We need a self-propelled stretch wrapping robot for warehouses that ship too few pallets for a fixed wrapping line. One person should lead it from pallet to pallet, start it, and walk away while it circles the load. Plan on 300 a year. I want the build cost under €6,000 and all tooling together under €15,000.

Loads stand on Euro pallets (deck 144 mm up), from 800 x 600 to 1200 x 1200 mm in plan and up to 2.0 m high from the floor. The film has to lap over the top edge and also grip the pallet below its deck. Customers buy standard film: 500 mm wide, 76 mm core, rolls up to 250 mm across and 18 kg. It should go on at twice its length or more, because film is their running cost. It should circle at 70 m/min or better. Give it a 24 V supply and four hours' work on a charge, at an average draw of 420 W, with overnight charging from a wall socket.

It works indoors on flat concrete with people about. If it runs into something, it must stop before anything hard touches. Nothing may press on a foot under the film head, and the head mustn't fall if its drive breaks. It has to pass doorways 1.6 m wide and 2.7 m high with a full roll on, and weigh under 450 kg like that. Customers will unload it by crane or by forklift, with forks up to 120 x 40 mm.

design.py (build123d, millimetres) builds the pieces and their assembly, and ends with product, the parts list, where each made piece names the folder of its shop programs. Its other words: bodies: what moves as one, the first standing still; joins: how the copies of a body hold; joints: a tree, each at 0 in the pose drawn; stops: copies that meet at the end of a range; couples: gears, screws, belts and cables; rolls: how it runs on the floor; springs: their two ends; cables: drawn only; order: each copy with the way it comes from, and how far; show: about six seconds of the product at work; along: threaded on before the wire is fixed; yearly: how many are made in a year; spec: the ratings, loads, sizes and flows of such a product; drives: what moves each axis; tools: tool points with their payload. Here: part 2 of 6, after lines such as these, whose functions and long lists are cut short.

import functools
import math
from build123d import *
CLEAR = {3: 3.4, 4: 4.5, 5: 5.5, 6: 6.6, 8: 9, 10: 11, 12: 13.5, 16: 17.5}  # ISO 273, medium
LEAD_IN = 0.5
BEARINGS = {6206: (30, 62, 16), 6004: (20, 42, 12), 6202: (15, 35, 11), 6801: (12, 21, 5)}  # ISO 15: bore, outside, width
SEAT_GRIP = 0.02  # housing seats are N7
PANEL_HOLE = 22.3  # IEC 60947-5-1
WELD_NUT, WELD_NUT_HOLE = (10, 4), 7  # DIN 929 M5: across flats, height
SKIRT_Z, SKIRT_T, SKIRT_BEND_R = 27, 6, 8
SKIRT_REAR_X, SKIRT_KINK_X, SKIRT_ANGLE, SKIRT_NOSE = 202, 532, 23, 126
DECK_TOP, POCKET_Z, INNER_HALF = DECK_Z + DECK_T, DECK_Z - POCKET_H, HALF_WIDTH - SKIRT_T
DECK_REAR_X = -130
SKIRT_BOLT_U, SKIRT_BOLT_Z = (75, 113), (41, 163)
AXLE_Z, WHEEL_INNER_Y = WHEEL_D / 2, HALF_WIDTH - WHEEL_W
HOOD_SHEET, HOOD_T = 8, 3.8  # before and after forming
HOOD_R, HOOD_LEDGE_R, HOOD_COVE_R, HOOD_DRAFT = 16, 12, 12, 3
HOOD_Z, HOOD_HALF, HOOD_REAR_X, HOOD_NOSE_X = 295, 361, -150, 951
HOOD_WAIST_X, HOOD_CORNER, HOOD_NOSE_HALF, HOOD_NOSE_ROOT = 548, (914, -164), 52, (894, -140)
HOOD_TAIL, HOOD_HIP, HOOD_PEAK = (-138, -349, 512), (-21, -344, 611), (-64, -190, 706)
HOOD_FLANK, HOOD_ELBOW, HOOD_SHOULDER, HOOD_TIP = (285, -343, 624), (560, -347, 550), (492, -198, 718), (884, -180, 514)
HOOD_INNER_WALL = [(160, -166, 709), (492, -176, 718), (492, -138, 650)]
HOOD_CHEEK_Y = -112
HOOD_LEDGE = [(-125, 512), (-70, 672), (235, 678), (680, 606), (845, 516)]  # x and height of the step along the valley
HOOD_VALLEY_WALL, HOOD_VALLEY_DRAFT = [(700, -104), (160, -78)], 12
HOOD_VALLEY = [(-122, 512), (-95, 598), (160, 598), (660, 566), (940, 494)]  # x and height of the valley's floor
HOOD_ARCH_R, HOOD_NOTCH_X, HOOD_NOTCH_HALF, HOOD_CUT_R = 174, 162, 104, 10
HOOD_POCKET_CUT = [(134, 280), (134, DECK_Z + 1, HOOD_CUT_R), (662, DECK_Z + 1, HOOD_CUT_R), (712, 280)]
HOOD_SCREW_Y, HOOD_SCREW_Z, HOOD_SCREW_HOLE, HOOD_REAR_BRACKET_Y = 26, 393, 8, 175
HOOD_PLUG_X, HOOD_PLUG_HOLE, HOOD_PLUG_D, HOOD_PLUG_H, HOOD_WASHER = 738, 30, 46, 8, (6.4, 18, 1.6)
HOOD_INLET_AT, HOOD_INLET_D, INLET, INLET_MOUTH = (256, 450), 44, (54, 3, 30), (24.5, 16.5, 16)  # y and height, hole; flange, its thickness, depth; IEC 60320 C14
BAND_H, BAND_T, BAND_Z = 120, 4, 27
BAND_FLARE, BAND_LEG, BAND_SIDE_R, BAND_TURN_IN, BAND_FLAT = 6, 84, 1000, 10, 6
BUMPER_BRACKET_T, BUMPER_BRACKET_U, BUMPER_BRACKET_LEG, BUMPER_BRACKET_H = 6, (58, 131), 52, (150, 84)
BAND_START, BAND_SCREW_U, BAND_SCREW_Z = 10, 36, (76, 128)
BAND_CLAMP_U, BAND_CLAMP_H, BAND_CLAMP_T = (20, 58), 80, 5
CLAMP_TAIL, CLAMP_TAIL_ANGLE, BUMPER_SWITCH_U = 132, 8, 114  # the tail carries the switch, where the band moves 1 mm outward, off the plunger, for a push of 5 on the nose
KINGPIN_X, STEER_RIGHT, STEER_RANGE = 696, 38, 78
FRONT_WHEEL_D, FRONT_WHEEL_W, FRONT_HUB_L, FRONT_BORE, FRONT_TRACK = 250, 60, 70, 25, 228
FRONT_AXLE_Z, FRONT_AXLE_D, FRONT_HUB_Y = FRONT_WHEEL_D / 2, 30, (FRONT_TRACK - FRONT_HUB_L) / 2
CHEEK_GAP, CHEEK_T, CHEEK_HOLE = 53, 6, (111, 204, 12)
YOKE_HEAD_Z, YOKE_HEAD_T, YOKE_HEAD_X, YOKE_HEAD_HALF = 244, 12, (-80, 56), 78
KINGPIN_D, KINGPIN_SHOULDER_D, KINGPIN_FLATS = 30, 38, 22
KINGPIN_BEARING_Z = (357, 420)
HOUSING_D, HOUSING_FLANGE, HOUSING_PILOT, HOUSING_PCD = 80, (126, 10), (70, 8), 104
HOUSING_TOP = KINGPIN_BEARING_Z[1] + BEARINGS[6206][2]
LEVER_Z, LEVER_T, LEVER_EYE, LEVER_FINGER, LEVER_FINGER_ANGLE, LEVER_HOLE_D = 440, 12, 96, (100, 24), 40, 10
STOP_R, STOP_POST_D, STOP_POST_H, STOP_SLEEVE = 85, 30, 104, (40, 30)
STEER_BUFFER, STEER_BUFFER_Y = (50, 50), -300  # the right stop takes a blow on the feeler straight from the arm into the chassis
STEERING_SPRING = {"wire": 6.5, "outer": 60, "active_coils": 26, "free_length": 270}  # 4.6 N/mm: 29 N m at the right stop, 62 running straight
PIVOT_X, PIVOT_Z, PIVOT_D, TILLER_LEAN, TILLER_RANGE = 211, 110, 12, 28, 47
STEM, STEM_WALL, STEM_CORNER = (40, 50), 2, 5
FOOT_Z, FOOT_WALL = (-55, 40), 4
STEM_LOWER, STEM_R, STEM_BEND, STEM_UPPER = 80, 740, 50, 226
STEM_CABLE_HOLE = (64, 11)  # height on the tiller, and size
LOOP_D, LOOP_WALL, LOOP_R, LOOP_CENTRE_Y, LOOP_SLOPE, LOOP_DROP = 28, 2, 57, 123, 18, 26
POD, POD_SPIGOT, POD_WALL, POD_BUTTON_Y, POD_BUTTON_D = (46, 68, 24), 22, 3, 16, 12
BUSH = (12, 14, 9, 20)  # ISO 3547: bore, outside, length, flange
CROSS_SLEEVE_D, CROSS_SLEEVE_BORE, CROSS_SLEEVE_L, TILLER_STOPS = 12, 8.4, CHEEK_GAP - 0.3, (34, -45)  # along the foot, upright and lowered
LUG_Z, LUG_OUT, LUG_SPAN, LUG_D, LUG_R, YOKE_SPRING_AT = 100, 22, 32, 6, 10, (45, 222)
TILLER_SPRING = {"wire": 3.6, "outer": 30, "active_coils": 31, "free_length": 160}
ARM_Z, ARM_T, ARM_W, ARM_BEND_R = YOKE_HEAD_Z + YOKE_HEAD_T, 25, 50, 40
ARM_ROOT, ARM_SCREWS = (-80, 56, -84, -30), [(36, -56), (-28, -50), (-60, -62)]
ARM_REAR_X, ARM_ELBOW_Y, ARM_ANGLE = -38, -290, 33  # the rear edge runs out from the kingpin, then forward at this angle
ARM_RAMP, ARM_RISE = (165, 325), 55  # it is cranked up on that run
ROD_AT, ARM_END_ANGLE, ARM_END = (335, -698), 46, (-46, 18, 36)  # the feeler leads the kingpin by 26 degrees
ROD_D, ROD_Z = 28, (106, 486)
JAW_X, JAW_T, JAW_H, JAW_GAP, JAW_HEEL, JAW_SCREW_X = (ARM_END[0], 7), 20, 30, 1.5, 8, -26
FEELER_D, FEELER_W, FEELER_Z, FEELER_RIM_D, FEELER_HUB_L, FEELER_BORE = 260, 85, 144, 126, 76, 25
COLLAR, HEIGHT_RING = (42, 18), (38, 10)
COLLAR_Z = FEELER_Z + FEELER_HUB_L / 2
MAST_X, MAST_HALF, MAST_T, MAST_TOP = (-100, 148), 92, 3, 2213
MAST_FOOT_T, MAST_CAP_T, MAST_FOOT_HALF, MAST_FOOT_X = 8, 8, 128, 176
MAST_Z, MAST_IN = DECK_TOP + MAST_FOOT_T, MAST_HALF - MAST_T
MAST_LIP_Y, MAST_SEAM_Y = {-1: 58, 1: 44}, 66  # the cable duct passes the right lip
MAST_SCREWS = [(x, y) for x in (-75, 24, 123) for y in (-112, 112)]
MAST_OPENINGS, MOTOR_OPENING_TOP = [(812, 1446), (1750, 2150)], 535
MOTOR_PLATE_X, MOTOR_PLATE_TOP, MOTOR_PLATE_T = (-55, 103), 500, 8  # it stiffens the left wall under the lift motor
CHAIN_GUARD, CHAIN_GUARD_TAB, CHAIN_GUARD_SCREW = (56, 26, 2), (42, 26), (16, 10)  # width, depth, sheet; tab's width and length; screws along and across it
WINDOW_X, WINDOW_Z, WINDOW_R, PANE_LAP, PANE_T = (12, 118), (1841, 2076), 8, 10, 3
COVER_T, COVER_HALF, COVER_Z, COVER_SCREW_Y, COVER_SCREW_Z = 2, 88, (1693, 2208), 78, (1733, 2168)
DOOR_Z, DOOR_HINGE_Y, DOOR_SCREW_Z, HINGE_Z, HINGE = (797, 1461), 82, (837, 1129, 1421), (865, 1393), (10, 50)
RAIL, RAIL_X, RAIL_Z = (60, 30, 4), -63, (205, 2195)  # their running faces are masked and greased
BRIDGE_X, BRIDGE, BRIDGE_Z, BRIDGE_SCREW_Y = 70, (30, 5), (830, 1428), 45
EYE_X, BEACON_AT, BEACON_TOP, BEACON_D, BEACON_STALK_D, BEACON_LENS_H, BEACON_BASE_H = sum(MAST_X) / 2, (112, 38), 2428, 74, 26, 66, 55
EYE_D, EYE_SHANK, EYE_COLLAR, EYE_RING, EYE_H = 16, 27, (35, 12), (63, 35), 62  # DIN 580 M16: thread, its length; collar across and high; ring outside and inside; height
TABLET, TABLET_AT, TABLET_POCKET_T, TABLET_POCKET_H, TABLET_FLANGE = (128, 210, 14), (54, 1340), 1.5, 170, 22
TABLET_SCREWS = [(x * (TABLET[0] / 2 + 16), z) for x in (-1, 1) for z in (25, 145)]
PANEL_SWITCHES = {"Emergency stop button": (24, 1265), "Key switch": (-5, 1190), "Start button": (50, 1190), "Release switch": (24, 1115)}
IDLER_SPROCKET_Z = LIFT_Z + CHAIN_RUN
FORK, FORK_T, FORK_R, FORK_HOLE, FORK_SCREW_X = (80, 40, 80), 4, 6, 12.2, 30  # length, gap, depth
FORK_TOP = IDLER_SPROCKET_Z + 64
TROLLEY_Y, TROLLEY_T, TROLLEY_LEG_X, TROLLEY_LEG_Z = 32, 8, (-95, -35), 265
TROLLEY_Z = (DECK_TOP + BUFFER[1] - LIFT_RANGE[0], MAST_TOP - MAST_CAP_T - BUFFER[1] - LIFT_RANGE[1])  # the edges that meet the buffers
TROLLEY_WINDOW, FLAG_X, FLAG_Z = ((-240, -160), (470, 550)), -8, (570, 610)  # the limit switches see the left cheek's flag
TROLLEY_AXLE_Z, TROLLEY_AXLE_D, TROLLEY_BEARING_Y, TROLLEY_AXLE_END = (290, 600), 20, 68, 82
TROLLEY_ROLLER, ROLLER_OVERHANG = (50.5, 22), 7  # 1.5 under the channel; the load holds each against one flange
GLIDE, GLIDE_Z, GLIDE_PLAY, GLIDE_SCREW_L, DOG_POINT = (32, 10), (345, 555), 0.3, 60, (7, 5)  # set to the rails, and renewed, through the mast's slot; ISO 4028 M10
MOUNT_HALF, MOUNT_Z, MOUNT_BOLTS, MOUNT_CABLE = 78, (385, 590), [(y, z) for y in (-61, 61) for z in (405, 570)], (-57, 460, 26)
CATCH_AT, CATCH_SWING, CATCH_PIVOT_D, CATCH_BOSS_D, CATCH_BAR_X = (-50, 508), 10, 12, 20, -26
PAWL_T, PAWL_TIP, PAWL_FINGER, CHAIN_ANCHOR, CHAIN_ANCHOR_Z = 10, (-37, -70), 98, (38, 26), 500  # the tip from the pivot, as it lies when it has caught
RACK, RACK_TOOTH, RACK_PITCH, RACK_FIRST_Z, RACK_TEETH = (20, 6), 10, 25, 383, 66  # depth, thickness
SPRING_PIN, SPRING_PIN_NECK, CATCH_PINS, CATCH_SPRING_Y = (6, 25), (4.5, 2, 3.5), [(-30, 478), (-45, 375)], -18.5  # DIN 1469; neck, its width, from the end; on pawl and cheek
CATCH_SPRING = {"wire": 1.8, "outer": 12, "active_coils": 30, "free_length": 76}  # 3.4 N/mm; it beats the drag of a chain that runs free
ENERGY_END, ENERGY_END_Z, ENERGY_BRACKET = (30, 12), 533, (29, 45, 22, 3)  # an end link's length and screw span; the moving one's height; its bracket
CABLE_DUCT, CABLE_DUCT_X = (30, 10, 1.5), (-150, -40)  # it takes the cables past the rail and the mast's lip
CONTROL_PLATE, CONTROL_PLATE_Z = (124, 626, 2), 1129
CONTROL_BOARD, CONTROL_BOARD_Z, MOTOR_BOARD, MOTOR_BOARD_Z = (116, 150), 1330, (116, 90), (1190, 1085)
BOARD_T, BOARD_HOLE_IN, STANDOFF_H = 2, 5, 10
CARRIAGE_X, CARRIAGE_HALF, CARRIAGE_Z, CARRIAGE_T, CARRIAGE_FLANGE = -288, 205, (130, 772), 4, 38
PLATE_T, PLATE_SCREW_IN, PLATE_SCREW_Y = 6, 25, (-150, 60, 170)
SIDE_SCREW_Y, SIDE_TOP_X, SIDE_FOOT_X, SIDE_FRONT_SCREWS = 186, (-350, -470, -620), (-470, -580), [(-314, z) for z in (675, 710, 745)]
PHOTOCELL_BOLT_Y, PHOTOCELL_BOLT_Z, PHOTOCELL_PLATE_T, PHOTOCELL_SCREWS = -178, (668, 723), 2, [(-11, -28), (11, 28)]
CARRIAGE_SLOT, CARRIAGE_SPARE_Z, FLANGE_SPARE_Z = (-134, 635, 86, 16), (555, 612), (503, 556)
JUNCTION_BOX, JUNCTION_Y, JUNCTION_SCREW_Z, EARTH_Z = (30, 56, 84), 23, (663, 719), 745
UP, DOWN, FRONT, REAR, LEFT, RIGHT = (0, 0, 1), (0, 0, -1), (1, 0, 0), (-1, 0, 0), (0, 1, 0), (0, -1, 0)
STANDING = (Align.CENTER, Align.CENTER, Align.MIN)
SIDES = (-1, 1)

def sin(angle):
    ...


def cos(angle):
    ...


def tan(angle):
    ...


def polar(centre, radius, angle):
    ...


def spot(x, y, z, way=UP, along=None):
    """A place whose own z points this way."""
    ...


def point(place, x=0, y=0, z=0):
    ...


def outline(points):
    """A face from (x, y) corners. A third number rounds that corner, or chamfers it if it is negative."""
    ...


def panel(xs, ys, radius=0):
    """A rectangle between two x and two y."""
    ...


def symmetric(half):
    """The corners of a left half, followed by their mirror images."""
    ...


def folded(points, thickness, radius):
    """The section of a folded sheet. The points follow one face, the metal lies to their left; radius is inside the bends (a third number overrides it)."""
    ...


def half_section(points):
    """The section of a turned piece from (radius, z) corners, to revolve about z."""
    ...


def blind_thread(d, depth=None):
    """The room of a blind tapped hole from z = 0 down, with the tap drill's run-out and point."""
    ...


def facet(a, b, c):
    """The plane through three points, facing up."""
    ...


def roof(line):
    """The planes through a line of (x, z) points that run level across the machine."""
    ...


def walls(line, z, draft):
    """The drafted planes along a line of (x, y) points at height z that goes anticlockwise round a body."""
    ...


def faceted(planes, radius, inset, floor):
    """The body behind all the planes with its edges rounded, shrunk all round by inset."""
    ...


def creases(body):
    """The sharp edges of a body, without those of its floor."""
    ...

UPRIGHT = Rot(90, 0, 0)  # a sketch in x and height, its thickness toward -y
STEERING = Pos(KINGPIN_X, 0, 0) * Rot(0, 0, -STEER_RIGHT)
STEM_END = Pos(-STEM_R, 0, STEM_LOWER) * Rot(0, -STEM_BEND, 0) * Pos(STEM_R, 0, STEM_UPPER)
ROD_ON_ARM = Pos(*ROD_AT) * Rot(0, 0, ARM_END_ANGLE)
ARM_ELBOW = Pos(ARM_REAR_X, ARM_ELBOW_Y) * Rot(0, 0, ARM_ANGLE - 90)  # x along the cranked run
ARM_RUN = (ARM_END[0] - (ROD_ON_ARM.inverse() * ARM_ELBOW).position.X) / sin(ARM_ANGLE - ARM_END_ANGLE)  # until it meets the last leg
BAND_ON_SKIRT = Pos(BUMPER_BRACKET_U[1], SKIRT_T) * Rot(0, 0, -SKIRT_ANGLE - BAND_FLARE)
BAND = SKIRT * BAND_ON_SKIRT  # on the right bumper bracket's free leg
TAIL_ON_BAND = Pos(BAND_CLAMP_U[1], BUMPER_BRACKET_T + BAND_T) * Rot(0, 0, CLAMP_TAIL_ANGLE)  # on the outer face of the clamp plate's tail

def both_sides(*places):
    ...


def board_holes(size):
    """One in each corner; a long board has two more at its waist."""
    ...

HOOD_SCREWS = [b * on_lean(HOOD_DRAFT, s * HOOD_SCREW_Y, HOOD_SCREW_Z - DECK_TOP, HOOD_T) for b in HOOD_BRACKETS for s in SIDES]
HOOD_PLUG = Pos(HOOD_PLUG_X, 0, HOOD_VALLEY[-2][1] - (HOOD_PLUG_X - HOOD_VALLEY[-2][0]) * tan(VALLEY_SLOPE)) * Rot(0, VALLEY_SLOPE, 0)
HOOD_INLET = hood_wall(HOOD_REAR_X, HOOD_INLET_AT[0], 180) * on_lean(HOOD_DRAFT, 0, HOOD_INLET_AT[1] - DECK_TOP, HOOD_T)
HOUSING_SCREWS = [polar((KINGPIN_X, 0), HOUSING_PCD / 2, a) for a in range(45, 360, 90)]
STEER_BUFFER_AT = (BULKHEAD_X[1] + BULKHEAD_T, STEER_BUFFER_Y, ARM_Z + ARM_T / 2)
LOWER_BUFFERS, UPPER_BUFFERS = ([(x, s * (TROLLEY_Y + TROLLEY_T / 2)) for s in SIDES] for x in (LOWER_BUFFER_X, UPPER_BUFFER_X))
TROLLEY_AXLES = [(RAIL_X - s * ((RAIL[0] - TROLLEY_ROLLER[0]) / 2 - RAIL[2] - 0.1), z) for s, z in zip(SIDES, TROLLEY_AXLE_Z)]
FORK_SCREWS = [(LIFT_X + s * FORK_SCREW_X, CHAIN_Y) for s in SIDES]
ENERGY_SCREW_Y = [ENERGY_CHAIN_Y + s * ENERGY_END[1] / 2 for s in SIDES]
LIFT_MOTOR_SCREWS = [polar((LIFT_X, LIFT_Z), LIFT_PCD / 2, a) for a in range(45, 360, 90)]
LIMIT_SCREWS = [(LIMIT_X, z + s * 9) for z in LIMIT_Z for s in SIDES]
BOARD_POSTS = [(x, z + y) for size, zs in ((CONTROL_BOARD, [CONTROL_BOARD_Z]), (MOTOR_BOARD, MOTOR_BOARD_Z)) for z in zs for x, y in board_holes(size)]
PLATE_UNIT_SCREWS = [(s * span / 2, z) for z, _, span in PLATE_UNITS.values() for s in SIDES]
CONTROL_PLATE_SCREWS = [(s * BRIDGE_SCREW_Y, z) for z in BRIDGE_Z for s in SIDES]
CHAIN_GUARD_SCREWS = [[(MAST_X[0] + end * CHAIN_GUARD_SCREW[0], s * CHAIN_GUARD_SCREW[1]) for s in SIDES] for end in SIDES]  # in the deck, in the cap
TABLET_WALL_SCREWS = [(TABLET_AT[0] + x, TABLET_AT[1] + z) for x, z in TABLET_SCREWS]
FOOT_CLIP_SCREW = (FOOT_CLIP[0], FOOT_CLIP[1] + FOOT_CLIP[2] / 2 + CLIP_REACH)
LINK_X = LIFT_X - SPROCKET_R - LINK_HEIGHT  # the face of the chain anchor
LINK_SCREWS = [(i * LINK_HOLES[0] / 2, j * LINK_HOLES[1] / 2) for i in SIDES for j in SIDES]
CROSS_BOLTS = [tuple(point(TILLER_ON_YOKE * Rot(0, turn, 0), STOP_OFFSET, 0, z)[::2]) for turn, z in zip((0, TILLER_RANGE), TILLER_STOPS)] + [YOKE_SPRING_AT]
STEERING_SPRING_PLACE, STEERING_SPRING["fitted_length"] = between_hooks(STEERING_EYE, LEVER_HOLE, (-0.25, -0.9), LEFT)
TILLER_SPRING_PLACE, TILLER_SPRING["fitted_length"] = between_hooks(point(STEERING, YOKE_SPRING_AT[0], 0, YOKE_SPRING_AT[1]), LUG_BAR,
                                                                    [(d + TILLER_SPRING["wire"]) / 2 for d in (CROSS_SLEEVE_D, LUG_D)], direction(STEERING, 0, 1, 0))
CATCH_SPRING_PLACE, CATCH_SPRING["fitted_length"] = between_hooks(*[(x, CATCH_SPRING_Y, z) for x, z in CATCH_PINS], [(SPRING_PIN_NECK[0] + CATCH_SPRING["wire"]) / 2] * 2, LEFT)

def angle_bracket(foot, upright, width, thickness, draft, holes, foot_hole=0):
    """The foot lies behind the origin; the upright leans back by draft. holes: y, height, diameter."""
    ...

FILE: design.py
# ================================================================ hood

@functools.cache
def hood_body(inset, skirt=0):
    """The hood as a solid: two faceted cheeks, a ledge inside each, and the valley with the nose between them."""
    rear, level = (HOOD_REAR_X, -HOOD_HALF), lambda p: (p[0], p[2])
    cheek = faceted([*walls([(HOOD_REAR_X, 0), rear, (HOOD_WAIST_X, -HOOD_HALF), HOOD_CORNER, (HOOD_CORNER[0] + 4, HOOD_CHEEK_Y)], HOOD_Z, HOOD_DRAFT),
                     *walls([(HOOD_NOSE_X, HOOD_CHEEK_Y), (HOOD_REAR_X, HOOD_CHEEK_Y)], HOOD_Z, HOOD_DRAFT),
                     *roof([level(HOOD_TAIL), level(HOOD_PEAK), level(HOOD_SHOULDER), level(HOOD_TIP)]),
                     facet(HOOD_TAIL, HOOD_HIP, HOOD_PEAK), facet(HOOD_HIP, HOOD_FLANK, HOOD_PEAK), facet(HOOD_FLANK, HOOD_ELBOW, HOOD_SHOULDER),
                     facet(HOOD_ELBOW, HOOD_SHOULDER, HOOD_TIP), facet(*HOOD_INNER_WALL)], HOOD_R, inset, 230)
    ledge = faceted([*walls([(HOOD_REAR_X + 10, 0), (HOOD_REAR_X + 10, -195), (HOOD_LEDGE[-1][0], -195), (HOOD_LEDGE[-1][0], 0)], HOOD_Z, HOOD_DRAFT),
                     *walls(HOOD_VALLEY_WALL, HOOD_VALLEY[3][1], HOOD_VALLEY_DRAFT), *roof(HOOD_LEDGE)], HOOD_LEDGE_R, inset, 240)
    edge = symmetric([(HOOD_REAR_X + 20, -160), (HOOD_NOSE_ROOT[0] - 40, -160), HOOD_NOSE_ROOT, (HOOD_NOSE_X, -HOOD_NOSE_HALF)])
    valley = faceted([*walls(edge + edge[:1], HOOD_Z, HOOD_DRAFT), *roof(HOOD_VALLEY)], HOOD_R, inset, 250)
    body = valley.fuse(ledge, cheek).split(Plane.XY.offset(HOOD_Z - 15), Keep.TOP)
    half = body.fillet(HOOD_COVE_R + inset, creases(body)).split(Plane.XZ, Keep.TOP)
    return half.fuse(half.mirror(Plane.XZ)).split(Plane.XY.offset(HOOD_Z - skirt), Keep.TOP)


def make_hood():
    with BuildPart() as hood:
        add(hood_body(0))
        add(hood_body(HOOD_T, 10), mode=Mode.SUBTRACT)
        with BuildSketch(Plane.XZ):  # wheel arches, and the cut over the fork pockets
            with Locations((0, AXLE_Z)):
                Circle(HOOD_ARCH_R)
            add(outline(HOOD_POCKET_CUT))
        extrude(amount=HOOD_HALF + 10, both=True, mode=Mode.SUBTRACT)
        extrude(panel((2 * HOOD_REAR_X, HOOD_NOTCH_X), (-HOOD_NOTCH_HALF, HOOD_NOTCH_HALF), HOOD_CUT_R), 800, mode=Mode.SUBTRACT)  # round the mast
        for d, places in ((HOOD_SCREW_HOLE, HOOD_SCREWS), (HOOD_PLUG_HOLE, [HOOD_PLUG]), (HOOD_INLET_D, [HOOD_INLET])):
            with Locations(*places):
                Cylinder(d / 2, 30, mode=Mode.SUBTRACT)
    return hood.part


# ================================================================ bumper

def band_line():
    """The band's outer face, right end to left end, with the inside radius of each bend."""
    start, side = point(BAND, BAND_START, BUMPER_BRACKET_T)[:2], BAND_SIDE_R * tan((BAND_FLARE + BAND_TURN_IN) / 2)
    corner = polar(start, BAND_LEG + side, -BAND_FLARE)
    shoulder = polar(corner, side + BAND_FLAT, BAND_TURN_IN)
    nose_r = -shoulder[1] / cos(BAND_TURN_IN)
    tip = polar(shoulder, nose_r * tan(45 - BAND_TURN_IN / 2), BAND_TURN_IN)
    nose_r -= BAND_FLAT / 2 / tan(45 - BAND_TURN_IN / 2)
    return symmetric([tuple(start), (*corner, BAND_SIDE_R - BAND_T), (*tip, round(nose_r - BAND_T))])


BAND_SCREWS = both_sides(*[BAND * spot(BAND_SCREW_U, 0, z, RIGHT) for z in BAND_SCREW_Z])


def make_bumper_band():
    with BuildPart() as band:
        extrude(folded(band_line(), BAND_T, 0), BAND_H)
        with Locations(*[Pos(0, 0, -BAND_Z) * place for place in BAND_SCREWS]):
            Cylinder(CLEAR[5] / 2, 30, mode=Mode.SUBTRACT)
    return band.part


def make_bumper_bracket():
    """Drawn for the right side; turned over, it fits the left."""
    middle = sum(SKIRT_BOLT_Z) / 2
    with BuildPart() as bracket:
        extrude(folded([(BUMPER_BRACKET_U[0], SKIRT_T), (BUMPER_BRACKET_U[1], SKIRT_T), point(BAND_ON_SKIRT, BUMPER_BRACKET_LEG)[:2]], BUMPER_BRACKET_T, BUMPER_BRACKET_T),
                BUMPER_BRACKET_H[0] / 2, both=True)
        with BuildSketch(Plane.XZ):
            for s in SIDES:
                add(panel((SKIRT_NOSE - 2, 220), (s * BUMPER_BRACKET_H[1] / 2, s * BUMPER_BRACKET_H[0])))
        extrude(amount=60, both=True, mode=Mode.SUBTRACT)
        with Locations(*[spot(u, SKIRT_T, z - middle, LEFT) for u in SKIRT_BOLT_U for z in SKIRT_BOLT_Z]):
            Cylinder(3, 12, mode=Mode.SUBTRACT)
        with Locations(*[BAND_ON_SKIRT * spot(BAND_SCREW_U, 0, z - middle, LEFT) for z in BAND_SCREW_Z]):
            Cylinder(CLEAR[5] / 2, 12, mode=Mode.SUBTRACT)
    return bracket.part


def make_band_clamp_plate():
    """Drawn for the right side; turned over, it fits the left. Its tail stands off the band and carries the switch."""
    face = BUMPER_BRACKET_T + BAND_T
    with BuildPart() as plate:
        extrude(folded([(BAND_CLAMP_U[0], face), (BAND_CLAMP_U[1], face), polar((BAND_CLAMP_U[1], face), CLAMP_TAIL, CLAMP_TAIL_ANGLE)], BAND_CLAMP_T, BAND_CLAMP_T), BAND_CLAMP_H / 2, both=True)
        with Locations(*[spot(BAND_SCREW_U, face, z - sum(BAND_SCREW_Z) / 2, LEFT) for z in BAND_SCREW_Z]):
            Cylinder(2.5, 3 * BAND_CLAMP_T, mode=Mode.SUBTRACT)
        with Locations(TAIL_ON_BAND * spot(BUMPER_SWITCH_U, 0, 0, LEFT)):
            Cylinder(6, 3 * BAND_CLAMP_T, mode=Mode.SUBTRACT)
    return plate.part


# ================================================================ steering

def make_yoke_cheek():
    with BuildPart() as cheek:
        with BuildSketch():
            add(outline([(-60, YOKE_HEAD_Z), (-40, 88, 30), (PIVOT_X + 30, 84, 22), (PIVOT_X + 12, 215, 10), (150, YOKE_HEAD_Z, 30)]))
            for d, places in ((FRONT_AXLE_D + 0.4, [(0, FRONT_AXLE_Z)]), (PIVOT_D + 0.3, [(PIVOT_X, PIVOT_Z)]), (CLEAR[8] - 0.5, CROSS_BOLTS), (CHEEK_HOLE[2], [CHEEK_HOLE[:2]])):
                with Locations(*places):
                    Circle(d / 2, mode=Mode.SUBTRACT)
        extrude(amount=CHEEK_T)
    return cheek.part


def make_yoke_head():
    with BuildPart() as head:
        with BuildSketch():
            add(panel(YOKE_HEAD_X, (-YOKE_HEAD_HALF, CHEEK_GAP / 2 + CHEEK_T + 10), 8))
            Circle(KINGPIN_D / 2 + 0.2, mode=Mode.SUBTRACT)
            with Locations(*ARM_SCREWS):
                Circle(CLEAR[10] / 2, mode=Mode.SUBTRACT)
        extrude(amount=YOKE_HEAD_T)
    return head.part


KINGPIN_L = LEVER_Z + LEVER_T - 0.5 - YOKE_HEAD_Z


def make_kingpin():
    r, big, seat = KINGPIN_D / 2, KINGPIN_SHOULDER_D / 2, KINGPIN_BEARING_Z[0] - YOKE_HEAD_Z
    with BuildPart() as pin:
        revolve(half_section([(0, 0), (r, 0, -LEAD_IN), (r, YOKE_HEAD_T), (big, YOKE_HEAD_T), (big, seat), (r, seat), (r, KINGPIN_L, -1), (0, KINGPIN_L)]), Axis.Z)
        with Locations(*[(0, s * (KINGPIN_FLATS / 2 + 5), KINGPIN_L) for s in SIDES]):
            Box(2 * KINGPIN_D, 10, 2 * LEVER_T, mode=Mode.SUBTRACT)  # flats for the lever
        with Locations((0, 0, KINGPIN_L)):
            add(blind_thread(10), mode=Mode.SUBTRACT)
    return pin.part


def make_front_axle():
    end, r, journal = FRONT_HUB_Y + FRONT_HUB_L - 0.5, FRONT_AXLE_D / 2, FRONT_BORE / 2 - 0.015
    with BuildPart() as axle:
        revolve(half_section([(0, -end), (journal, -end, -1), (journal, -FRONT_HUB_Y), (r, -FRONT_HUB_Y, -LEAD_IN), (r, FRONT_HUB_Y, -LEAD_IN), (journal, FRONT_HUB_Y), (journal, end, -1), (0, end)]), Axis.Z)
        with Locations(spot(0, 0, end), spot(0, 0, -end, DOWN)):
            add(blind_thread(10), mode=Mode.SUBTRACT)
    return axle.part


def make_kingpin_housing():
    """z = 0 is the face that seats on the deck."""
    seat, wide = BEARINGS[6206][1] - SEAT_GRIP, BEARINGS[6206][2]
    low, top, pilot, waist = KINGPIN_BEARING_Z[0] + wide - DECK_TOP, HOUSING_TOP - DECK_TOP, HOUSING_PILOT[1], 27.5
    with BuildPart() as housing:
        revolve(half_section([(seat / 2, -pilot, -LEAD_IN), (HOUSING_PILOT[0] / 2, -pilot, -LEAD_IN), (HOUSING_PILOT[0] / 2, 0), (HOUSING_FLANGE[0] / 2, 0, -LEAD_IN),
                              (HOUSING_FLANGE[0] / 2, HOUSING_FLANGE[1], -LEAD_IN), (HOUSING_D / 2, HOUSING_FLANGE[1], 3), (HOUSING_D / 2, top, -1), (seat / 2, top, -LEAD_IN),
                              (seat / 2, top - wide), (waist, top - wide), (waist, low), (seat / 2, low)]), Axis.Z)
        with Locations(*[(x - KINGPIN_X, y) for x, y in HOUSING_SCREWS]):
            Cylinder(CLEAR[8] / 2, 3 * HOUSING_FLANGE[1], mode=Mode.SUBTRACT)
    return housing.part


def ring(outside, bore, length, edge=0):
    with BuildPart() as part:
        revolve(half_section([(bore / 2, 0, -edge), (outside / 2, 0, -edge), (outside / 2, length, -edge), (bore / 2, length, -edge)]), Axis.Z)
    return part.part


def make_bearing_spacer():
    return ring(KINGPIN_SHOULDER_D, KINGPIN_D + 0.5, KINGPIN_BEARING_Z[1] - KINGPIN_BEARING_Z[0] - BEARINGS[6206][2], LEAD_IN)


def make_lever_spacer():
    return ring(KINGPIN_SHOULDER_D, KINGPIN_D + 0.5, LEVER_Z - HOUSING_TOP)


def make_steering_lever():
    with BuildPart() as lever:
        with BuildSketch():
            Circle(32)
            add(outline([(-13, 0), (-13, -LEVER_EYE - 14, 10), (13, -LEVER_EYE - 14, 10), (24, 0)]))
            add(Rot(0, 0, LEVER_FINGER_ANGLE) * panel((0, LEVER_FINGER[0]), (-LEVER_FINGER[1] / 2, LEVER_FINGER[1] / 2), 5))
            with Locations((0, -LEVER_EYE)):
                Circle(LEVER_HOLE_D / 2, mode=Mode.SUBTRACT)
        extrude(amount=LEVER_T)
        extrude(double_flat(KINGPIN_D + 0.2, KINGPIN_FLATS + 0.2), LEVER_T, mode=Mode.SUBTRACT)
    return lever.part


def double_flat(d, flats):
    with BuildSketch() as hole:
        Circle(d / 2)
        Rectangle(2 * d, flats, mode=Mode.INTERSECT)
    return hole.sketch


def make_stop_post():
    with BuildPart() as post:
        Cylinder(STOP_POST_D / 2, STOP_POST_H, align=STANDING)
        with Locations(spot(0, 0, 0, DOWN)):
            add(blind_thread(12), mode=Mode.SUBTRACT)
    return post.part


def make_stop_sleeve():
    return ring(STOP_SLEEVE[0], STOP_POST_D, STOP_SLEEVE[1])


def coil(spring):
    """A tension spring: its coils as a plain tube, and a loop at each end."""
    wire, length = spring["wire"], spring["fitted_length"]
    r = (spring["outer"] - wire) / 2
    with BuildPart() as wound:
        with Locations((0, 0, 1.5 * r)):
            add(ring(spring["outer"], spring["outer"] - 2 * wire, length - 3 * r))
        with Locations(spot(0, 0, r, LEFT, UP), spot(0, 0, length - r, LEFT, DOWN)):
            Torus(r, wire / 2)
        with Locations((0, 0, length / 2)):
            Box(2 * spring["outer"], 2 * spring["outer"], length, mode=Mode.INTERSECT)  # its length is measured to the middle of the wire
    return wound.part


def make_steering_spring():
    return coil(STEERING_SPRING)


def make_tiller_spring():
    return coil(TILLER_SPRING)


# ================================================================ tiller

def stem_section(wall):
    with BuildSketch() as section:
        RectangleRounded(*STEM, STEM_CORNER)
        RectangleRounded(STEM[0] - 2 * wall, STEM[1] - 2 * wall, STEM_CORNER - wall, mode=Mode.SUBTRACT)
    return section.sketch


def make_tiller_foot():
    with BuildPart() as foot:
        extrude(Pos(0, 0, FOOT_Z[0]) * stem_section(FOOT_WALL), FOOT_Z[1] - FOOT_Z[0])
        Cylinder(BUSH[1] / 2, 2 * STEM[1], rotation=(90, 0, 0), mode=Mode.SUBTRACT)
    return foot.part


POD_SCREW = spot(-STEM[0] / 2, 0, -POD_SPIGOT / 2, REAR)
STEM_CABLE = spot(-STEM[0] / 2, 0, STEM_CABLE_HOLE[0] - FOOT_Z[1], REAR)


def make_tiller_stem():
    with BuildLine() as path:
        Line((0, 0), (0, STEM_LOWER))
        bow = JernArc((0, STEM_LOWER), (0, 1), STEM_R, STEM_BEND)
        Line(bow @ 1, bow @ 1 + (bow % 1) * STEM_UPPER)
    with BuildPart() as stem:
        sweep(stem_section(STEM_WALL), Plane.XZ * path.wire())
        with Locations(STEM_END * POD_SCREW):
            Cylinder(2, 3 * STEM_WALL, mode=Mode.SUBTRACT)
        with Locations(STEM_CABLE):
            Cylinder(STEM_CABLE_HOLE[1] / 2, 3 * STEM_WALL, mode=Mode.SUBTRACT)
    return stem.part


LOOP_LEGS = tuple((LOOP_CENTRE_Y - STEM[1] / 2 + s * LOOP_R * sin(LOOP_SLOPE)) / cos(LOOP_SLOPE) for s in (1, -1))
LOOP_STOCK = 6  # on each leg, milled off square to the stem


def make_handle_loop():
    """The stem's side is the plane x = 0; the upper leg leaves it at the origin."""
    way = Vector(cos(LOOP_SLOPE), -sin(LOOP_SLOPE))
    with BuildLine() as path:
        upper = Line(way * -LOOP_STOCK, way * LOOP_LEGS[0])
        turn = JernArc(upper @ 1, way, LOOP_R, -180)
        Line(turn @ 1, turn @ 1 - way * (LOOP_LEGS[1] + LOOP_STOCK))
    with BuildPart() as loop:
        with BuildSketch(Plane(way * -LOOP_STOCK, z_dir=way)):
            Circle(LOOP_D / 2)
            Circle(LOOP_D / 2 - LOOP_WALL, mode=Mode.SUBTRACT)
        sweep(path=path.wire())
        split(bisect_by=Plane.YZ, keep=Keep.TOP)
    return loop.part


def make_spring_lug():
    """A staple of rod; the spring hooks round its bar."""
    with BuildLine() as path:
        FilletPolyline((0, -LUG_SPAN / 2), (-LUG_OUT, -LUG_SPAN / 2), (-LUG_OUT, LUG_SPAN / 2), (0, LUG_SPAN / 2), radius=LUG_R)
    with BuildPart() as lug:
        with BuildSketch(Plane((0, -LUG_SPAN / 2, 0), z_dir=REAR)):
            Circle(LUG_D / 2)
        sweep(path=path.wire())
    return lug.part


def make_button_pod():
    spigot = [size - 2 * STEM_WALL - 0.5 for size in STEM]
    with BuildPart() as pod:
        with BuildSketch():
            RectangleRounded(*POD[:2], 10)
        extrude(amount=POD[2])
        fillet(pod.edges().group_by(Axis.Z)[-1], 3)
        with BuildSketch():
            RectangleRounded(*spigot, 4)
        extrude(amount=-POD_SPIGOT)
        chamfer(pod.edges().group_by(Axis.Z)[0], 1)
        with BuildSketch(Plane.XY.offset(-POD_SPIGOT)):
            with Locations((2, 0)):
                RectangleRounded(spigot[0] - 2 * POD_WALL - 4, spigot[1] - 2 * POD_WALL, 2)
        extrude(amount=POD_SPIGOT + POD_WALL, mode=Mode.SUBTRACT)
        with BuildSketch(Plane.XY.offset(POD_WALL)):
            RectangleRounded(POD[0] - 2 * POD_WALL, POD[1] - 2 * POD_WALL, 10 - POD_WALL)
        extrude(amount=POD[2] - 2 * POD_WALL, mode=Mode.SUBTRACT)
        with Locations(*[(0, s * POD_BUTTON_Y, POD[2]) for s in SIDES]):
            Cylinder(POD_BUTTON_D / 2, 3 * POD_WALL, mode=Mode.SUBTRACT)
        with Locations(POD_SCREW):
            Cylinder(1.4, 24, mode=Mode.SUBTRACT)
    return pod.part


YOKE_HALF = CHEEK_GAP / 2 + CHEEK_T
PIVOT_THREAD = 13


def make_tiller_pin():
    shoulder, end = YOKE_HALF - 0.2, YOKE_HALF + PIVOT_THREAD
    half = [(0, end), (5, end, -1), (5, shoulder + 3), (3.8, shoulder + 3), (3.8, shoulder), (PIVOT_D / 2 - 0.025, shoulder, -LEAD_IN)]
    with BuildPart() as pin:
        revolve(half_section(symmetric(half)), Axis.Z)
    return pin.part


def make_cross_sleeve():
    return ring(CROSS_SLEEVE_D, CROSS_SLEEVE_BORE, CROSS_SLEEVE_L)


# ================================================================ feeler

ARM_LUG_X = STEER_BUFFER_AT[0] + STEER_BUFFER[1]

def make_feeler_arm():
    """Cut flat and cranked up; the lug on its rear edge meets the steering buffer."""
    left, right, deep = ARM_END
    edge = [(ARM_REAR_X, ARM_ROOT[2] + 10), (ARM_REAR_X, ARM_ELBOW_Y), *[tuple(at.position)[:2] for at in (ARM_ELBOW * Pos(ARM_RUN, 0), ROD_ON_ARM * Pos(left, 0))]]
    crank = folded([(-ARM_RUN, 0), (ARM_RAMP[0], 0), (ARM_RAMP[1], ARM_RISE), (2 * ARM_RUN, ARM_RISE)], ARM_T, ARM_BEND_R)
    with BuildPart() as arm:
        with BuildSketch():
            add(folded(edge, ARM_W, ARM_BEND_R))
            add(panel(ARM_ROOT[:2], ARM_ROOT[2:], 10))
            add(STEERING.inverse() * panel((ARM_LUG_X, ARM_LUG_X + ARM_W), [STEER_BUFFER_Y + s * (STEER_BUFFER[0] / 2 + 5) for s in SIDES], 5))
            add(ROD_ON_ARM * outline([(left, 0), (right, 0), (right, deep - 10, 20), (0, deep + 34), (left, deep + 34)]))
            with Locations(ROD_AT):
                Circle(ROD_D / 2, mode=Mode.SUBTRACT)
            with Locations(*ARM_SCREWS):
                Circle(5, mode=Mode.SUBTRACT)
        extrude(amount=ARM_RISE + ARM_T)
        extrude(ARM_ELBOW * UPRIGHT * crank, ARM_RUN, both=True, mode=Mode.INTERSECT)
        with Locations(ROD_ON_ARM * spot(JAW_SCREW_X, 0, ARM_RISE + ARM_T / 2, RIGHT)):
            add(blind_thread(8), mode=Mode.SUBTRACT)
    return arm.part


def make_clamp_jaw():
    """It rocks on its heel, and its nose presses the rod into the arm's seat. Its top is flush with the arm's."""
    with BuildPart() as jaw:
        with BuildSketch():
            add(panel(JAW_X, (-JAW_T, -JAW_GAP)))
            add(panel((JAW_X[0], JAW_X[0] + JAW_HEEL), (-JAW_T, 0)))
            Circle(ROD_D / 2, mode=Mode.SUBTRACT)
        extrude(amount=JAW_H)
        with Locations(spot(JAW_SCREW_X, 0, JAW_H - ARM_T / 2, RIGHT)):
            Cylinder(CLEAR[8] / 2, 3 * JAW_T, mode=Mode.SUBTRACT)
    return jaw.part


def make_feeler_rod():
    length, seat, journal = ROD_Z[1] - ROD_Z[0] - 0.5, COLLAR_Z - ROD_Z[0] - 0.5, FEELER_BORE / 2 - 0.015
    with BuildPart() as rod:
        revolve(half_section([(0, 0), (journal, 0, -1), (journal, seat), (ROD_D / 2, seat), (ROD_D / 2, length, -1), (0, length)]), Axis.Z)
        with Locations(spot(0, 0, length), spot(0, 0, 0, DOWN)):
            add(blind_thread(10), mode=Mode.SUBTRACT)
    return rod.part


def collar(outside, length):
    with BuildPart() as part:
        add(ring(outside, ROD_D + 0.1, length, LEAD_IN))
        with Locations(spot(0, 0, length / 2, RIGHT)):
            Cylinder(2.5, outside, align=STANDING, mode=Mode.SUBTRACT)  # set screw M5
    return part.part


def make_wheel_collar():
    return collar(*COLLAR)


def make_height_ring():
    return collar(*HEIGHT_RING)


# ================================================================ mast

def mast_half(side):
    """A folded half of the mast, in the machine's x and y, standing on z = 0. The right half carries the front."""
    line = [(MAST_X[0], side * MAST_LIP_Y[side]), (MAST_X[0], side * MAST_HALF), (MAST_X[1], side * MAST_HALF), (MAST_X[1], MAST_SEAM_Y)]
    front = Plane(spot(MAST_X[1], 0, -MAST_Z, FRONT))
    with BuildPart() as half:
        extrude(folded(line[::-side], MAST_T, MAST_T), MAST_TOP - MAST_Z)
        with BuildSketch(front):
            if side < 0:
                for low, high in (*MAST_OPENINGS, (0, MOTOR_OPENING_TOP)):
                    add(panel((-MAST_SEAM_Y, 2 * MAST_SEAM_Y), (low, high), 8))
            else:
                add(panel((0, 2 * MAST_HALF), (0, MOTOR_OPENING_TOP)))
        extrude(amount=3 * MAST_T, both=True, mode=Mode.SUBTRACT)
        with BuildSketch(front):
            with Locations(*[(side * COVER_SCREW_Y, z) for z in COVER_SCREW_Z + (DOOR_SCREW_Z if side < 0 else ())]):
                Circle(WELD_NUT_HOLE / 2)
        extrude(amount=-MAST_T, mode=Mode.SUBTRACT)
    return half.part


def mast_side(side):
    """The plane of a side wall's middle, in the machine's x and height."""
    return Plane(spot(0, side * (MAST_HALF - MAST_T / 2), -MAST_Z, RIGHT))


def make_right_mast_half():
    with BuildPart() as half:
        add(mast_half(-1))
        with BuildSketch(mast_side(-1)):
            add(panel(WINDOW_X, WINDOW_Z, WINDOW_R))
        extrude(amount=MAST_T, both=True, mode=Mode.SUBTRACT)
    return half.part


def make_left_mast_half():
    with BuildPart() as half:
        add(mast_half(1))
        with BuildSketch(mast_side(1)):
            for d, places in ((CLEAR[6], LIFT_MOTOR_SCREWS), (CLEAR[4], LIMIT_SCREWS), (PANEL_HOLE, PANEL_SWITCHES.values()), (WELD_NUT_HOLE, TABLET_WALL_SCREWS)):
                with Locations(*places):
                    Circle(d / 2)
        extrude(amount=MAST_T, both=True, mode=Mode.SUBTRACT)
    return half.part


def make_guide_rail():
    w, h, t = RAIL
    with BuildPart() as rail:
        with BuildSketch():
            add(panel((-w / 2, w / 2), (0, h)))
            add(panel((t - w / 2, w / 2 - t), (t, h)), mode=Mode.SUBTRACT)
        extrude(amount=RAIL_Z[1] - RAIL_Z[0])
    return rail.part


def make_mast_foot():
    inner = MAST_IN + 0.3  # the rails pass it
    with BuildPart() as foot:
        with BuildSketch():
            add(outline(symmetric([(MAST_X[0], inner), (MAST_X[0], MAST_FOOT_HALF, 8), (MAST_FOOT_X, MAST_FOOT_HALF, 20)])
                        + symmetric([(MAST_X[1] - MAST_T - 5, inner, 5)])[::-1]))
            with Locations(*MAST_SCREWS):
                Circle(CLEAR[10] / 2, mode=Mode.SUBTRACT)
            with Locations(FOOT_CLIP_SCREW):
                Circle(2.5, mode=Mode.SUBTRACT)
        extrude(amount=MAST_FOOT_T)
    return foot.part


def make_motor_plate():
    with BuildPart() as plate:
        with BuildSketch():
            add(outline([(MOTOR_PLATE_X[0], MAST_Z), (MOTOR_PLATE_X[1], MAST_Z), (MOTOR_PLATE_X[1] - 20, MOTOR_PLATE_TOP, 8), (MOTOR_PLATE_X[0] + 20, MOTOR_PLATE_TOP, 8)]))
            with Locations(*LIFT_MOTOR_SCREWS):
                Circle(CLEAR[6] / 2, mode=Mode.SUBTRACT)
        extrude(amount=MOTOR_PLATE_T)
    return plate.part


def make_chain_guard():
    """A channel that closes the mast's slot between the trolley's cheeks; one tab lies on the deck, the other on the cap."""
    (wide, deep, t), (tab_wide, tab), high = CHAIN_GUARD, CHAIN_GUARD_TAB, MAST_TOP - DECK_TOP
    with BuildPart() as guard:
        extrude(Plane.XZ * folded([(-tab, 0), (0, 0), (0, high), (tab, high)], t, t), tab_wide / 2, both=True)
        extrude(Pos(0, 0, 12) * folded([(deep - t, wide / 2), (-t, wide / 2), (-t, -wide / 2), (deep - t, -wide / 2)], t, t), high - 24)
        with Locations(*[(x - MAST_X[0], y, z) for screws, z in zip(CHAIN_GUARD_SCREWS, (0, high)) for x, y in screws]):
            Cylinder(CLEAR[5] / 2, 3 * t, mode=Mode.SUBTRACT)
    return guard.part


def make_catch_rack():
    """It is stitch-welded into the chain guard and stands on the deck; the ledges of its teeth face up."""
    tip, root = RACK[0], RACK[0] - RACK_TOOTH
    ledges = [RACK_FIRST_Z - DECK_TOP + k * RACK_PITCH for k in range(RACK_TEETH)]
    teeth = [corner for z in ledges for corner in ((tip, z), (root, z, 1), (root, z + 5), (tip, z + RACK_PITCH - 3))]
    with BuildPart() as rack:
        extrude(outline([(0, 0), (tip, 0), *teeth[:-1], (0, teeth[-2][1])]), RACK[1])
    return rack.part


def make_mast_cap():
    with BuildPart() as cap:
        with BuildSketch():
            add(panel((MAST_X[0] + MAST_T, MAST_X[1] - MAST_T), (-MAST_IN, MAST_IN), MAST_T + 1))
            for d, places in ((CLEAR[EYE_D], [(EYE_X, 0)]), (20, [BEACON_AT]), (8, FORK_SCREWS), (6, UPPER_BUFFERS), (5, CHAIN_GUARD_SCREWS[1])):
                with Locations(*places):
                    Circle(d / 2, mode=Mode.SUBTRACT)
        extrude(amount=MAST_CAP_T)
    return cap.part


def make_plate_bridge():
    with BuildPart() as bridge:
        with BuildSketch():
            Rectangle(2 * MAST_IN, BRIDGE[0])
            with Locations((-BRIDGE_SCREW_Y, 0), (BRIDGE_SCREW_Y, 0)):
                Circle(2.5, mode=Mode.SUBTRACT)
            with Locations(*[(y, 0) for y in ENERGY_SCREW_Y]):
                Circle(2, mode=Mode.SUBTRACT)
        extrude(amount=BRIDGE[1])
    return bridge.part


def cover_sheet(ys, zs, screws):
    with BuildPart() as cover:
        with BuildSketch():
            add(panel(ys, (0, zs[1] - zs[0]), 4))
            with Locations(*[(y, z - zs[0]) for y, z in screws]):
                Circle(CLEAR[5] / 2, mode=Mode.SUBTRACT)
        extrude(amount=COVER_T)
    return cover.part


COVER_SCREWS = [(s * COVER_SCREW_Y, z) for s in SIDES for z in COVER_SCREW_Z]
DOOR_SCREWS = [(-COVER_SCREW_Y, z) for z in DOOR_SCREW_Z]


def make_mast_cover():
    return cover_sheet((-COVER_HALF, COVER_HALF), COVER_Z, COVER_SCREWS)


def make_mast_door():
    return cover_sheet((-COVER_HALF, DOOR_HINGE_Y), DOOR_Z, DOOR_SCREWS)


def make_radio_window():
    with BuildPart() as pane:
        with BuildSketch():
            RectangleRounded(WINDOW_X[1] - WINDOW_X[0] + 2 * PANE_LAP, WINDOW_Z[1] - WINDOW_Z[0] + 2 * PANE_LAP, WINDOW_R)
        extrude(amount=PANE_T)
    return pane.part


def make_tablet_pocket():
    """x across, y up, z out from the mast; the tablet drops in from above and stands on the tab."""
    t, half, deep = TABLET_POCKET_T, TABLET[0] / 2 + 2, TABLET[2] + 1
    with BuildPart() as pocket:
        extrude(Plane.XZ * folded([(-half - TABLET_FLANGE, 0), (-half, 0), (-half, deep), (half, deep), (half, 0), (half + TABLET_FLANGE, 0)], t, t), -TABLET_POCKET_H)
        extrude(Plane.YZ * folded([(4, deep + t), (-2 * t - 1, deep + t), (-2 * t - 1, 2)], t, t), half - 20, both=True)
        with BuildSketch():
            add(panel((12 - half, half - 12), (16, 2 * TABLET_POCKET_H), 6))
        extrude(amount=2 * deep, mode=Mode.SUBTRACT)
        with Locations(*TABLET_SCREWS):
            Cylinder(CLEAR[5] / 2, 3 * t, mode=Mode.SUBTRACT)
    return pocket.part


def make_control_plate():
    with BuildPart() as plate:
        with BuildSketch():
            RectangleRounded(*CONTROL_PLATE[:2], 4)
            for d, places in ((CLEAR[5], CONTROL_PLATE_SCREWS), (3, BOARD_POSTS), (CLEAR[4], PLATE_UNIT_SCREWS)):
                with Locations(*[(y, z - CONTROL_PLATE_Z) for y, z in places]):
                    Circle(d / 2, mode=Mode.SUBTRACT)
        extrude(amount=CONTROL_PLATE[2])
    return plate.part


def bare_board(size):
    with BuildPart() as board:
        with BuildSketch():
            Rectangle(*size)
            with Locations(*board_holes(size)):
                Circle(1.6, mode=Mode.SUBTRACT)
        extrude(amount=BOARD_T)
    return board.part


def make_control_board():
    return bare_board(CONTROL_BOARD)


def make_motor_board():
    return bare_board(MOTOR_BOARD)


# ================================================================ lift

def make_tension_fork():
    """The sprocket's axis is y; the web is on top."""
    half, top = FORK[1] / 2 + FORK_T, FORK_TOP - IDLER_SPROCKET_Z
    with BuildPart() as fork:
        extrude(Plane.YZ * folded([(half, top - FORK[2]), (half, top), (-half, top), (-half, top - FORK[2])], FORK_T, FORK_R), FORK[0] / 2, both=True)
        Cylinder(FORK_HOLE / 2, 3 * half, rotation=(90, 0, 0), mode=Mode.SUBTRACT)
        with Locations(*[(s * FORK_SCREW_X, 0, top) for s in SIDES]):
            Cylinder(CLEAR[8] / 2, 3 * FORK_T, mode=Mode.SUBTRACT)
    return fork.part


MOUNT_X = CARRIAGE_X + TROLLEY_T


def make_trolley_cheek():
    """Its leg reaches down through the deck to the lower axle."""
    (rear, front), (low, high) = TROLLEY_LEG_X, TROLLEY_Z
    with BuildPart() as cheek:
        with BuildSketch():
            add(outline([(MOUNT_X, MOUNT_Z[0] + 12), (DECK_REAR_X - 5, low), (rear, low, 5), (rear, TROLLEY_LEG_Z, 15), (front, TROLLEY_LEG_Z, 15), (front, FLAG_Z[0], 5), (FLAG_X, FLAG_Z[0], 3),
                         (FLAG_X, FLAG_Z[1], 3), (front, FLAG_Z[1], 5), (front, high, 5), (MAST_X[0], high), (MOUNT_X, MOUNT_Z[1] - 12)]))
            for d, places in ((TROLLEY_AXLE_D + 0.3, TROLLEY_AXLES), (10, [(RAIL_X, z) for z in GLIDE_Z]), (CATCH_PIVOT_D + 0.2, [CATCH_AT]), (SPRING_PIN[0], CATCH_PINS[1:])):
                with Locations(*places):
                    Circle(d / 2, mode=Mode.SUBTRACT)
            add(panel(*TROLLEY_WINDOW, 25), mode=Mode.SUBTRACT)
        extrude(amount=TROLLEY_T)
    return cheek.part


def make_mounting_plate():
    with BuildPart() as plate:
        with BuildSketch():
            add(panel((-MOUNT_HALF, MOUNT_HALF), MOUNT_Z, 8))
            with Locations(*MOUNT_BOLTS):
                Circle(CLEAR[10] / 2, mode=Mode.SUBTRACT)
            with Locations(MOUNT_CABLE[:2]):
                Circle(MOUNT_CABLE[2] / 2, mode=Mode.SUBTRACT)
        extrude(amount=TROLLEY_T)
    return plate.part


def make_catch_pawl():
    """Its origin is the pivot. The chain's pull holds its finger against the upper axle; when it has caught, the finger lies on the catch bar."""
    caught = lambda x, y, *radius: (*point(Rot(0, 0, CATCH_SWING), x, y)[:2], *radius)
    (x, y), seat, bar, rest = PAWL_TIP, LINK_X - TROLLEY_T - CATCH_AT[0], CATCH_BAR_X - CATCH_AT[0], TROLLEY_AXLES[1][0] + TROLLEY_AXLE_D / 2 - CATCH_AT[0]
    with BuildPart() as pawl:
        with BuildSketch():
            add(outline([caught(x, y), caught(x + 22, y, 8), (seat, -42, 10), (seat, 12, 5), caught(bar, 24, 10), caught(bar, PAWL_FINGER, 3), (rest, PAWL_FINGER + 3, 3), (rest, 60, 30),
                         (-18, 8, 20), caught(x + 12, y + 22, 20), caught(x, y + 2)]))
            Circle(CATCH_BOSS_D / 2 + 0.15, mode=Mode.SUBTRACT)
            with Locations(Vector(CATCH_PINS[0]) - Vector(CATCH_AT)):
                Circle(SPRING_PIN[0] / 2, mode=Mode.SUBTRACT)
        extrude(amount=PAWL_T)
    return pawl.part


CATCH_BOSS_L = 2 * TROLLEY_Y - 1


def make_catch_boss():
    return ring(CATCH_BOSS_D, CATCH_PIVOT_D + 0.2, CATCH_BOSS_L, LEAD_IN)


def make_catch_bar():
    with BuildPart() as bar:
        Box(2 * TROLLEY_Y, FLAG_Z[1] - FLAG_Z[0] - 10, TROLLEY_T, align=STANDING)
    return bar.part


def make_catch_spring():
    return coil(CATCH_SPRING)


def make_chain_anchor():
    """A plate across the pawl's front edge; the chain's attachment link is screwed to it."""
    with BuildPart() as anchor:
        with BuildSketch():
            Rectangle(*CHAIN_ANCHOR)
            with Locations(*LINK_SCREWS):
                Circle(2, mode=Mode.SUBTRACT)
        extrude(amount=TROLLEY_T)
    return anchor.part


def make_energy_chain_bracket():
    return angle_bracket(*ENERGY_BRACKET, 0, [(0, -y - TROLLEY_Y - TROLLEY_T, 4) for y in ENERGY_SCREW_Y])


def make_cable_duct():
    high, wide, wall = CABLE_DUCT
    with BuildPart() as duct:
        with BuildSketch():
            RectangleRounded(high, wide, wall + 1)
            RectangleRounded(high - 2 * wall, wide - 2 * wall, 1, mode=Mode.SUBTRACT)
        extrude(amount=CABLE_DUCT_X[1] - CABLE_DUCT_X[0])
    return duct.part


CIRCLIP_GROOVE = (14.3, 1.1)  # DIN 471 15 x 1
CIRCLIP_Y = TROLLEY_BEARING_Y + BEARINGS[6202][2]


def make_trolley_axle():
    seat, (groove, wide) = BEARINGS[6202][0] / 2, CIRCLIP_GROOVE
    with BuildPart() as axle:
        revolve(half_section(symmetric([(0, TROLLEY_AXLE_END), (seat, TROLLEY_AXLE_END, -LEAD_IN), (seat, CIRCLIP_Y + wide), (groove / 2, CIRCLIP_Y + wide),
                                        (groove / 2, CIRCLIP_Y), (seat, CIRCLIP_Y), (seat, TROLLEY_BEARING_Y), (TROLLEY_AXLE_D / 2, TROLLEY_BEARING_Y, -LEAD_IN)])), Axis.Z)
    return axle.part


def make_trolley_roller():
    """z = 0 is the inner face of its bearing."""
    (d, wide), (_, seat, deep), low = TROLLEY_ROLLER, BEARINGS[6202], -ROLLER_OVERHANG
    with BuildPart() as roller:
        revolve(half_section([(seat / 2 - 0.045, low, -LEAD_IN), (d / 2, low, -1.5), (d / 2, low + wide, -1.5), (15, low + wide), (15, deep), (seat / 2 - 0.045, deep)]), Axis.Z)
    return roller.part


GLIDE_Y = MAST_IN - RAIL[2] - GLIDE_PLAY - GLIDE[1]


def make_glide_button():
    """z = 0 is its back, which is pressed onto the point of its screw."""
    (d, high), socket, deep = GLIDE, DOG_POINT[0] / 2 - 0.05, DOG_POINT[1] + 0.5
    with BuildPart() as button:
        revolve(half_section([(0, deep), (socket, deep), (socket, 0, -0.3), (d / 2, 0, -LEAD_IN), (d / 2, high, -1), (0, high)]), Axis.Z)
    return button.part


# ================================================================ film carriage

def make_carriage_front_plate():
    """The front face is the plane x = 0, at the machine's y and height; four flanges fold back from it."""
    t, half, (low, high), back = CARRIAGE_T, CARRIAGE_HALF, CARRIAGE_Z, -CARRIAGE_FLANGE
    with BuildPart() as plate:
        extrude(Pos(0, 0, low + 3 * t) * folded([(back, -half), (0, -half), (0, half), (back, half)], t, t), high - low - 6 * t)
        extrude(Plane.XZ * folded([(back, low), (0, low), (0, high), (back, high)], t, t), half - 3 * t, both=True)
        with BuildSketch(Plane.YZ):
            for d, places in ((CLEAR[10], MOUNT_BOLTS), (MOUNT_CABLE[2] + 6, [MOUNT_CABLE[:2]]), (CLEAR[6], [(PHOTOCELL_BOLT_Y, z) for z in PHOTOCELL_BOLT_Z + CARRIAGE_SPARE_Z]),
                              (CLEAR[5], [(JUNCTION_Y, z) for z in JUNCTION_SCREW_Z]), (CLEAR[8], [(JUNCTION_Y, EARTH_Z)])):
                with Locations(*places):
                    Circle(d / 2)
            with Locations(CARRIAGE_SLOT[:2]):
                SlotOverall(*CARRIAGE_SLOT[2:], rotation=90)
        extrude(amount=-t, mode=Mode.SUBTRACT)
        with Locations(*[(-PLATE_SCREW_IN, y, z) for y in PLATE_SCREW_Y for z in CARRIAGE_Z]):
            Cylinder(CLEAR[6] / 2, 3 * t, mode=Mode.SUBTRACT)
        with Locations(*[spot(-PLATE_SCREW_IN, -half, z, RIGHT) for z in FLANGE_SPARE_Z]):
            Cylinder(3.5, 3 * t, mode=Mode.SUBTRACT)
        with Locations(*[spot(x - CARRIAGE_X, half, z, LEFT) for x, z in SIDE_FRONT_SCREWS]):
            Cylinder(3, 3 * t, mode=Mode.SUBTRACT)
    return plate.part
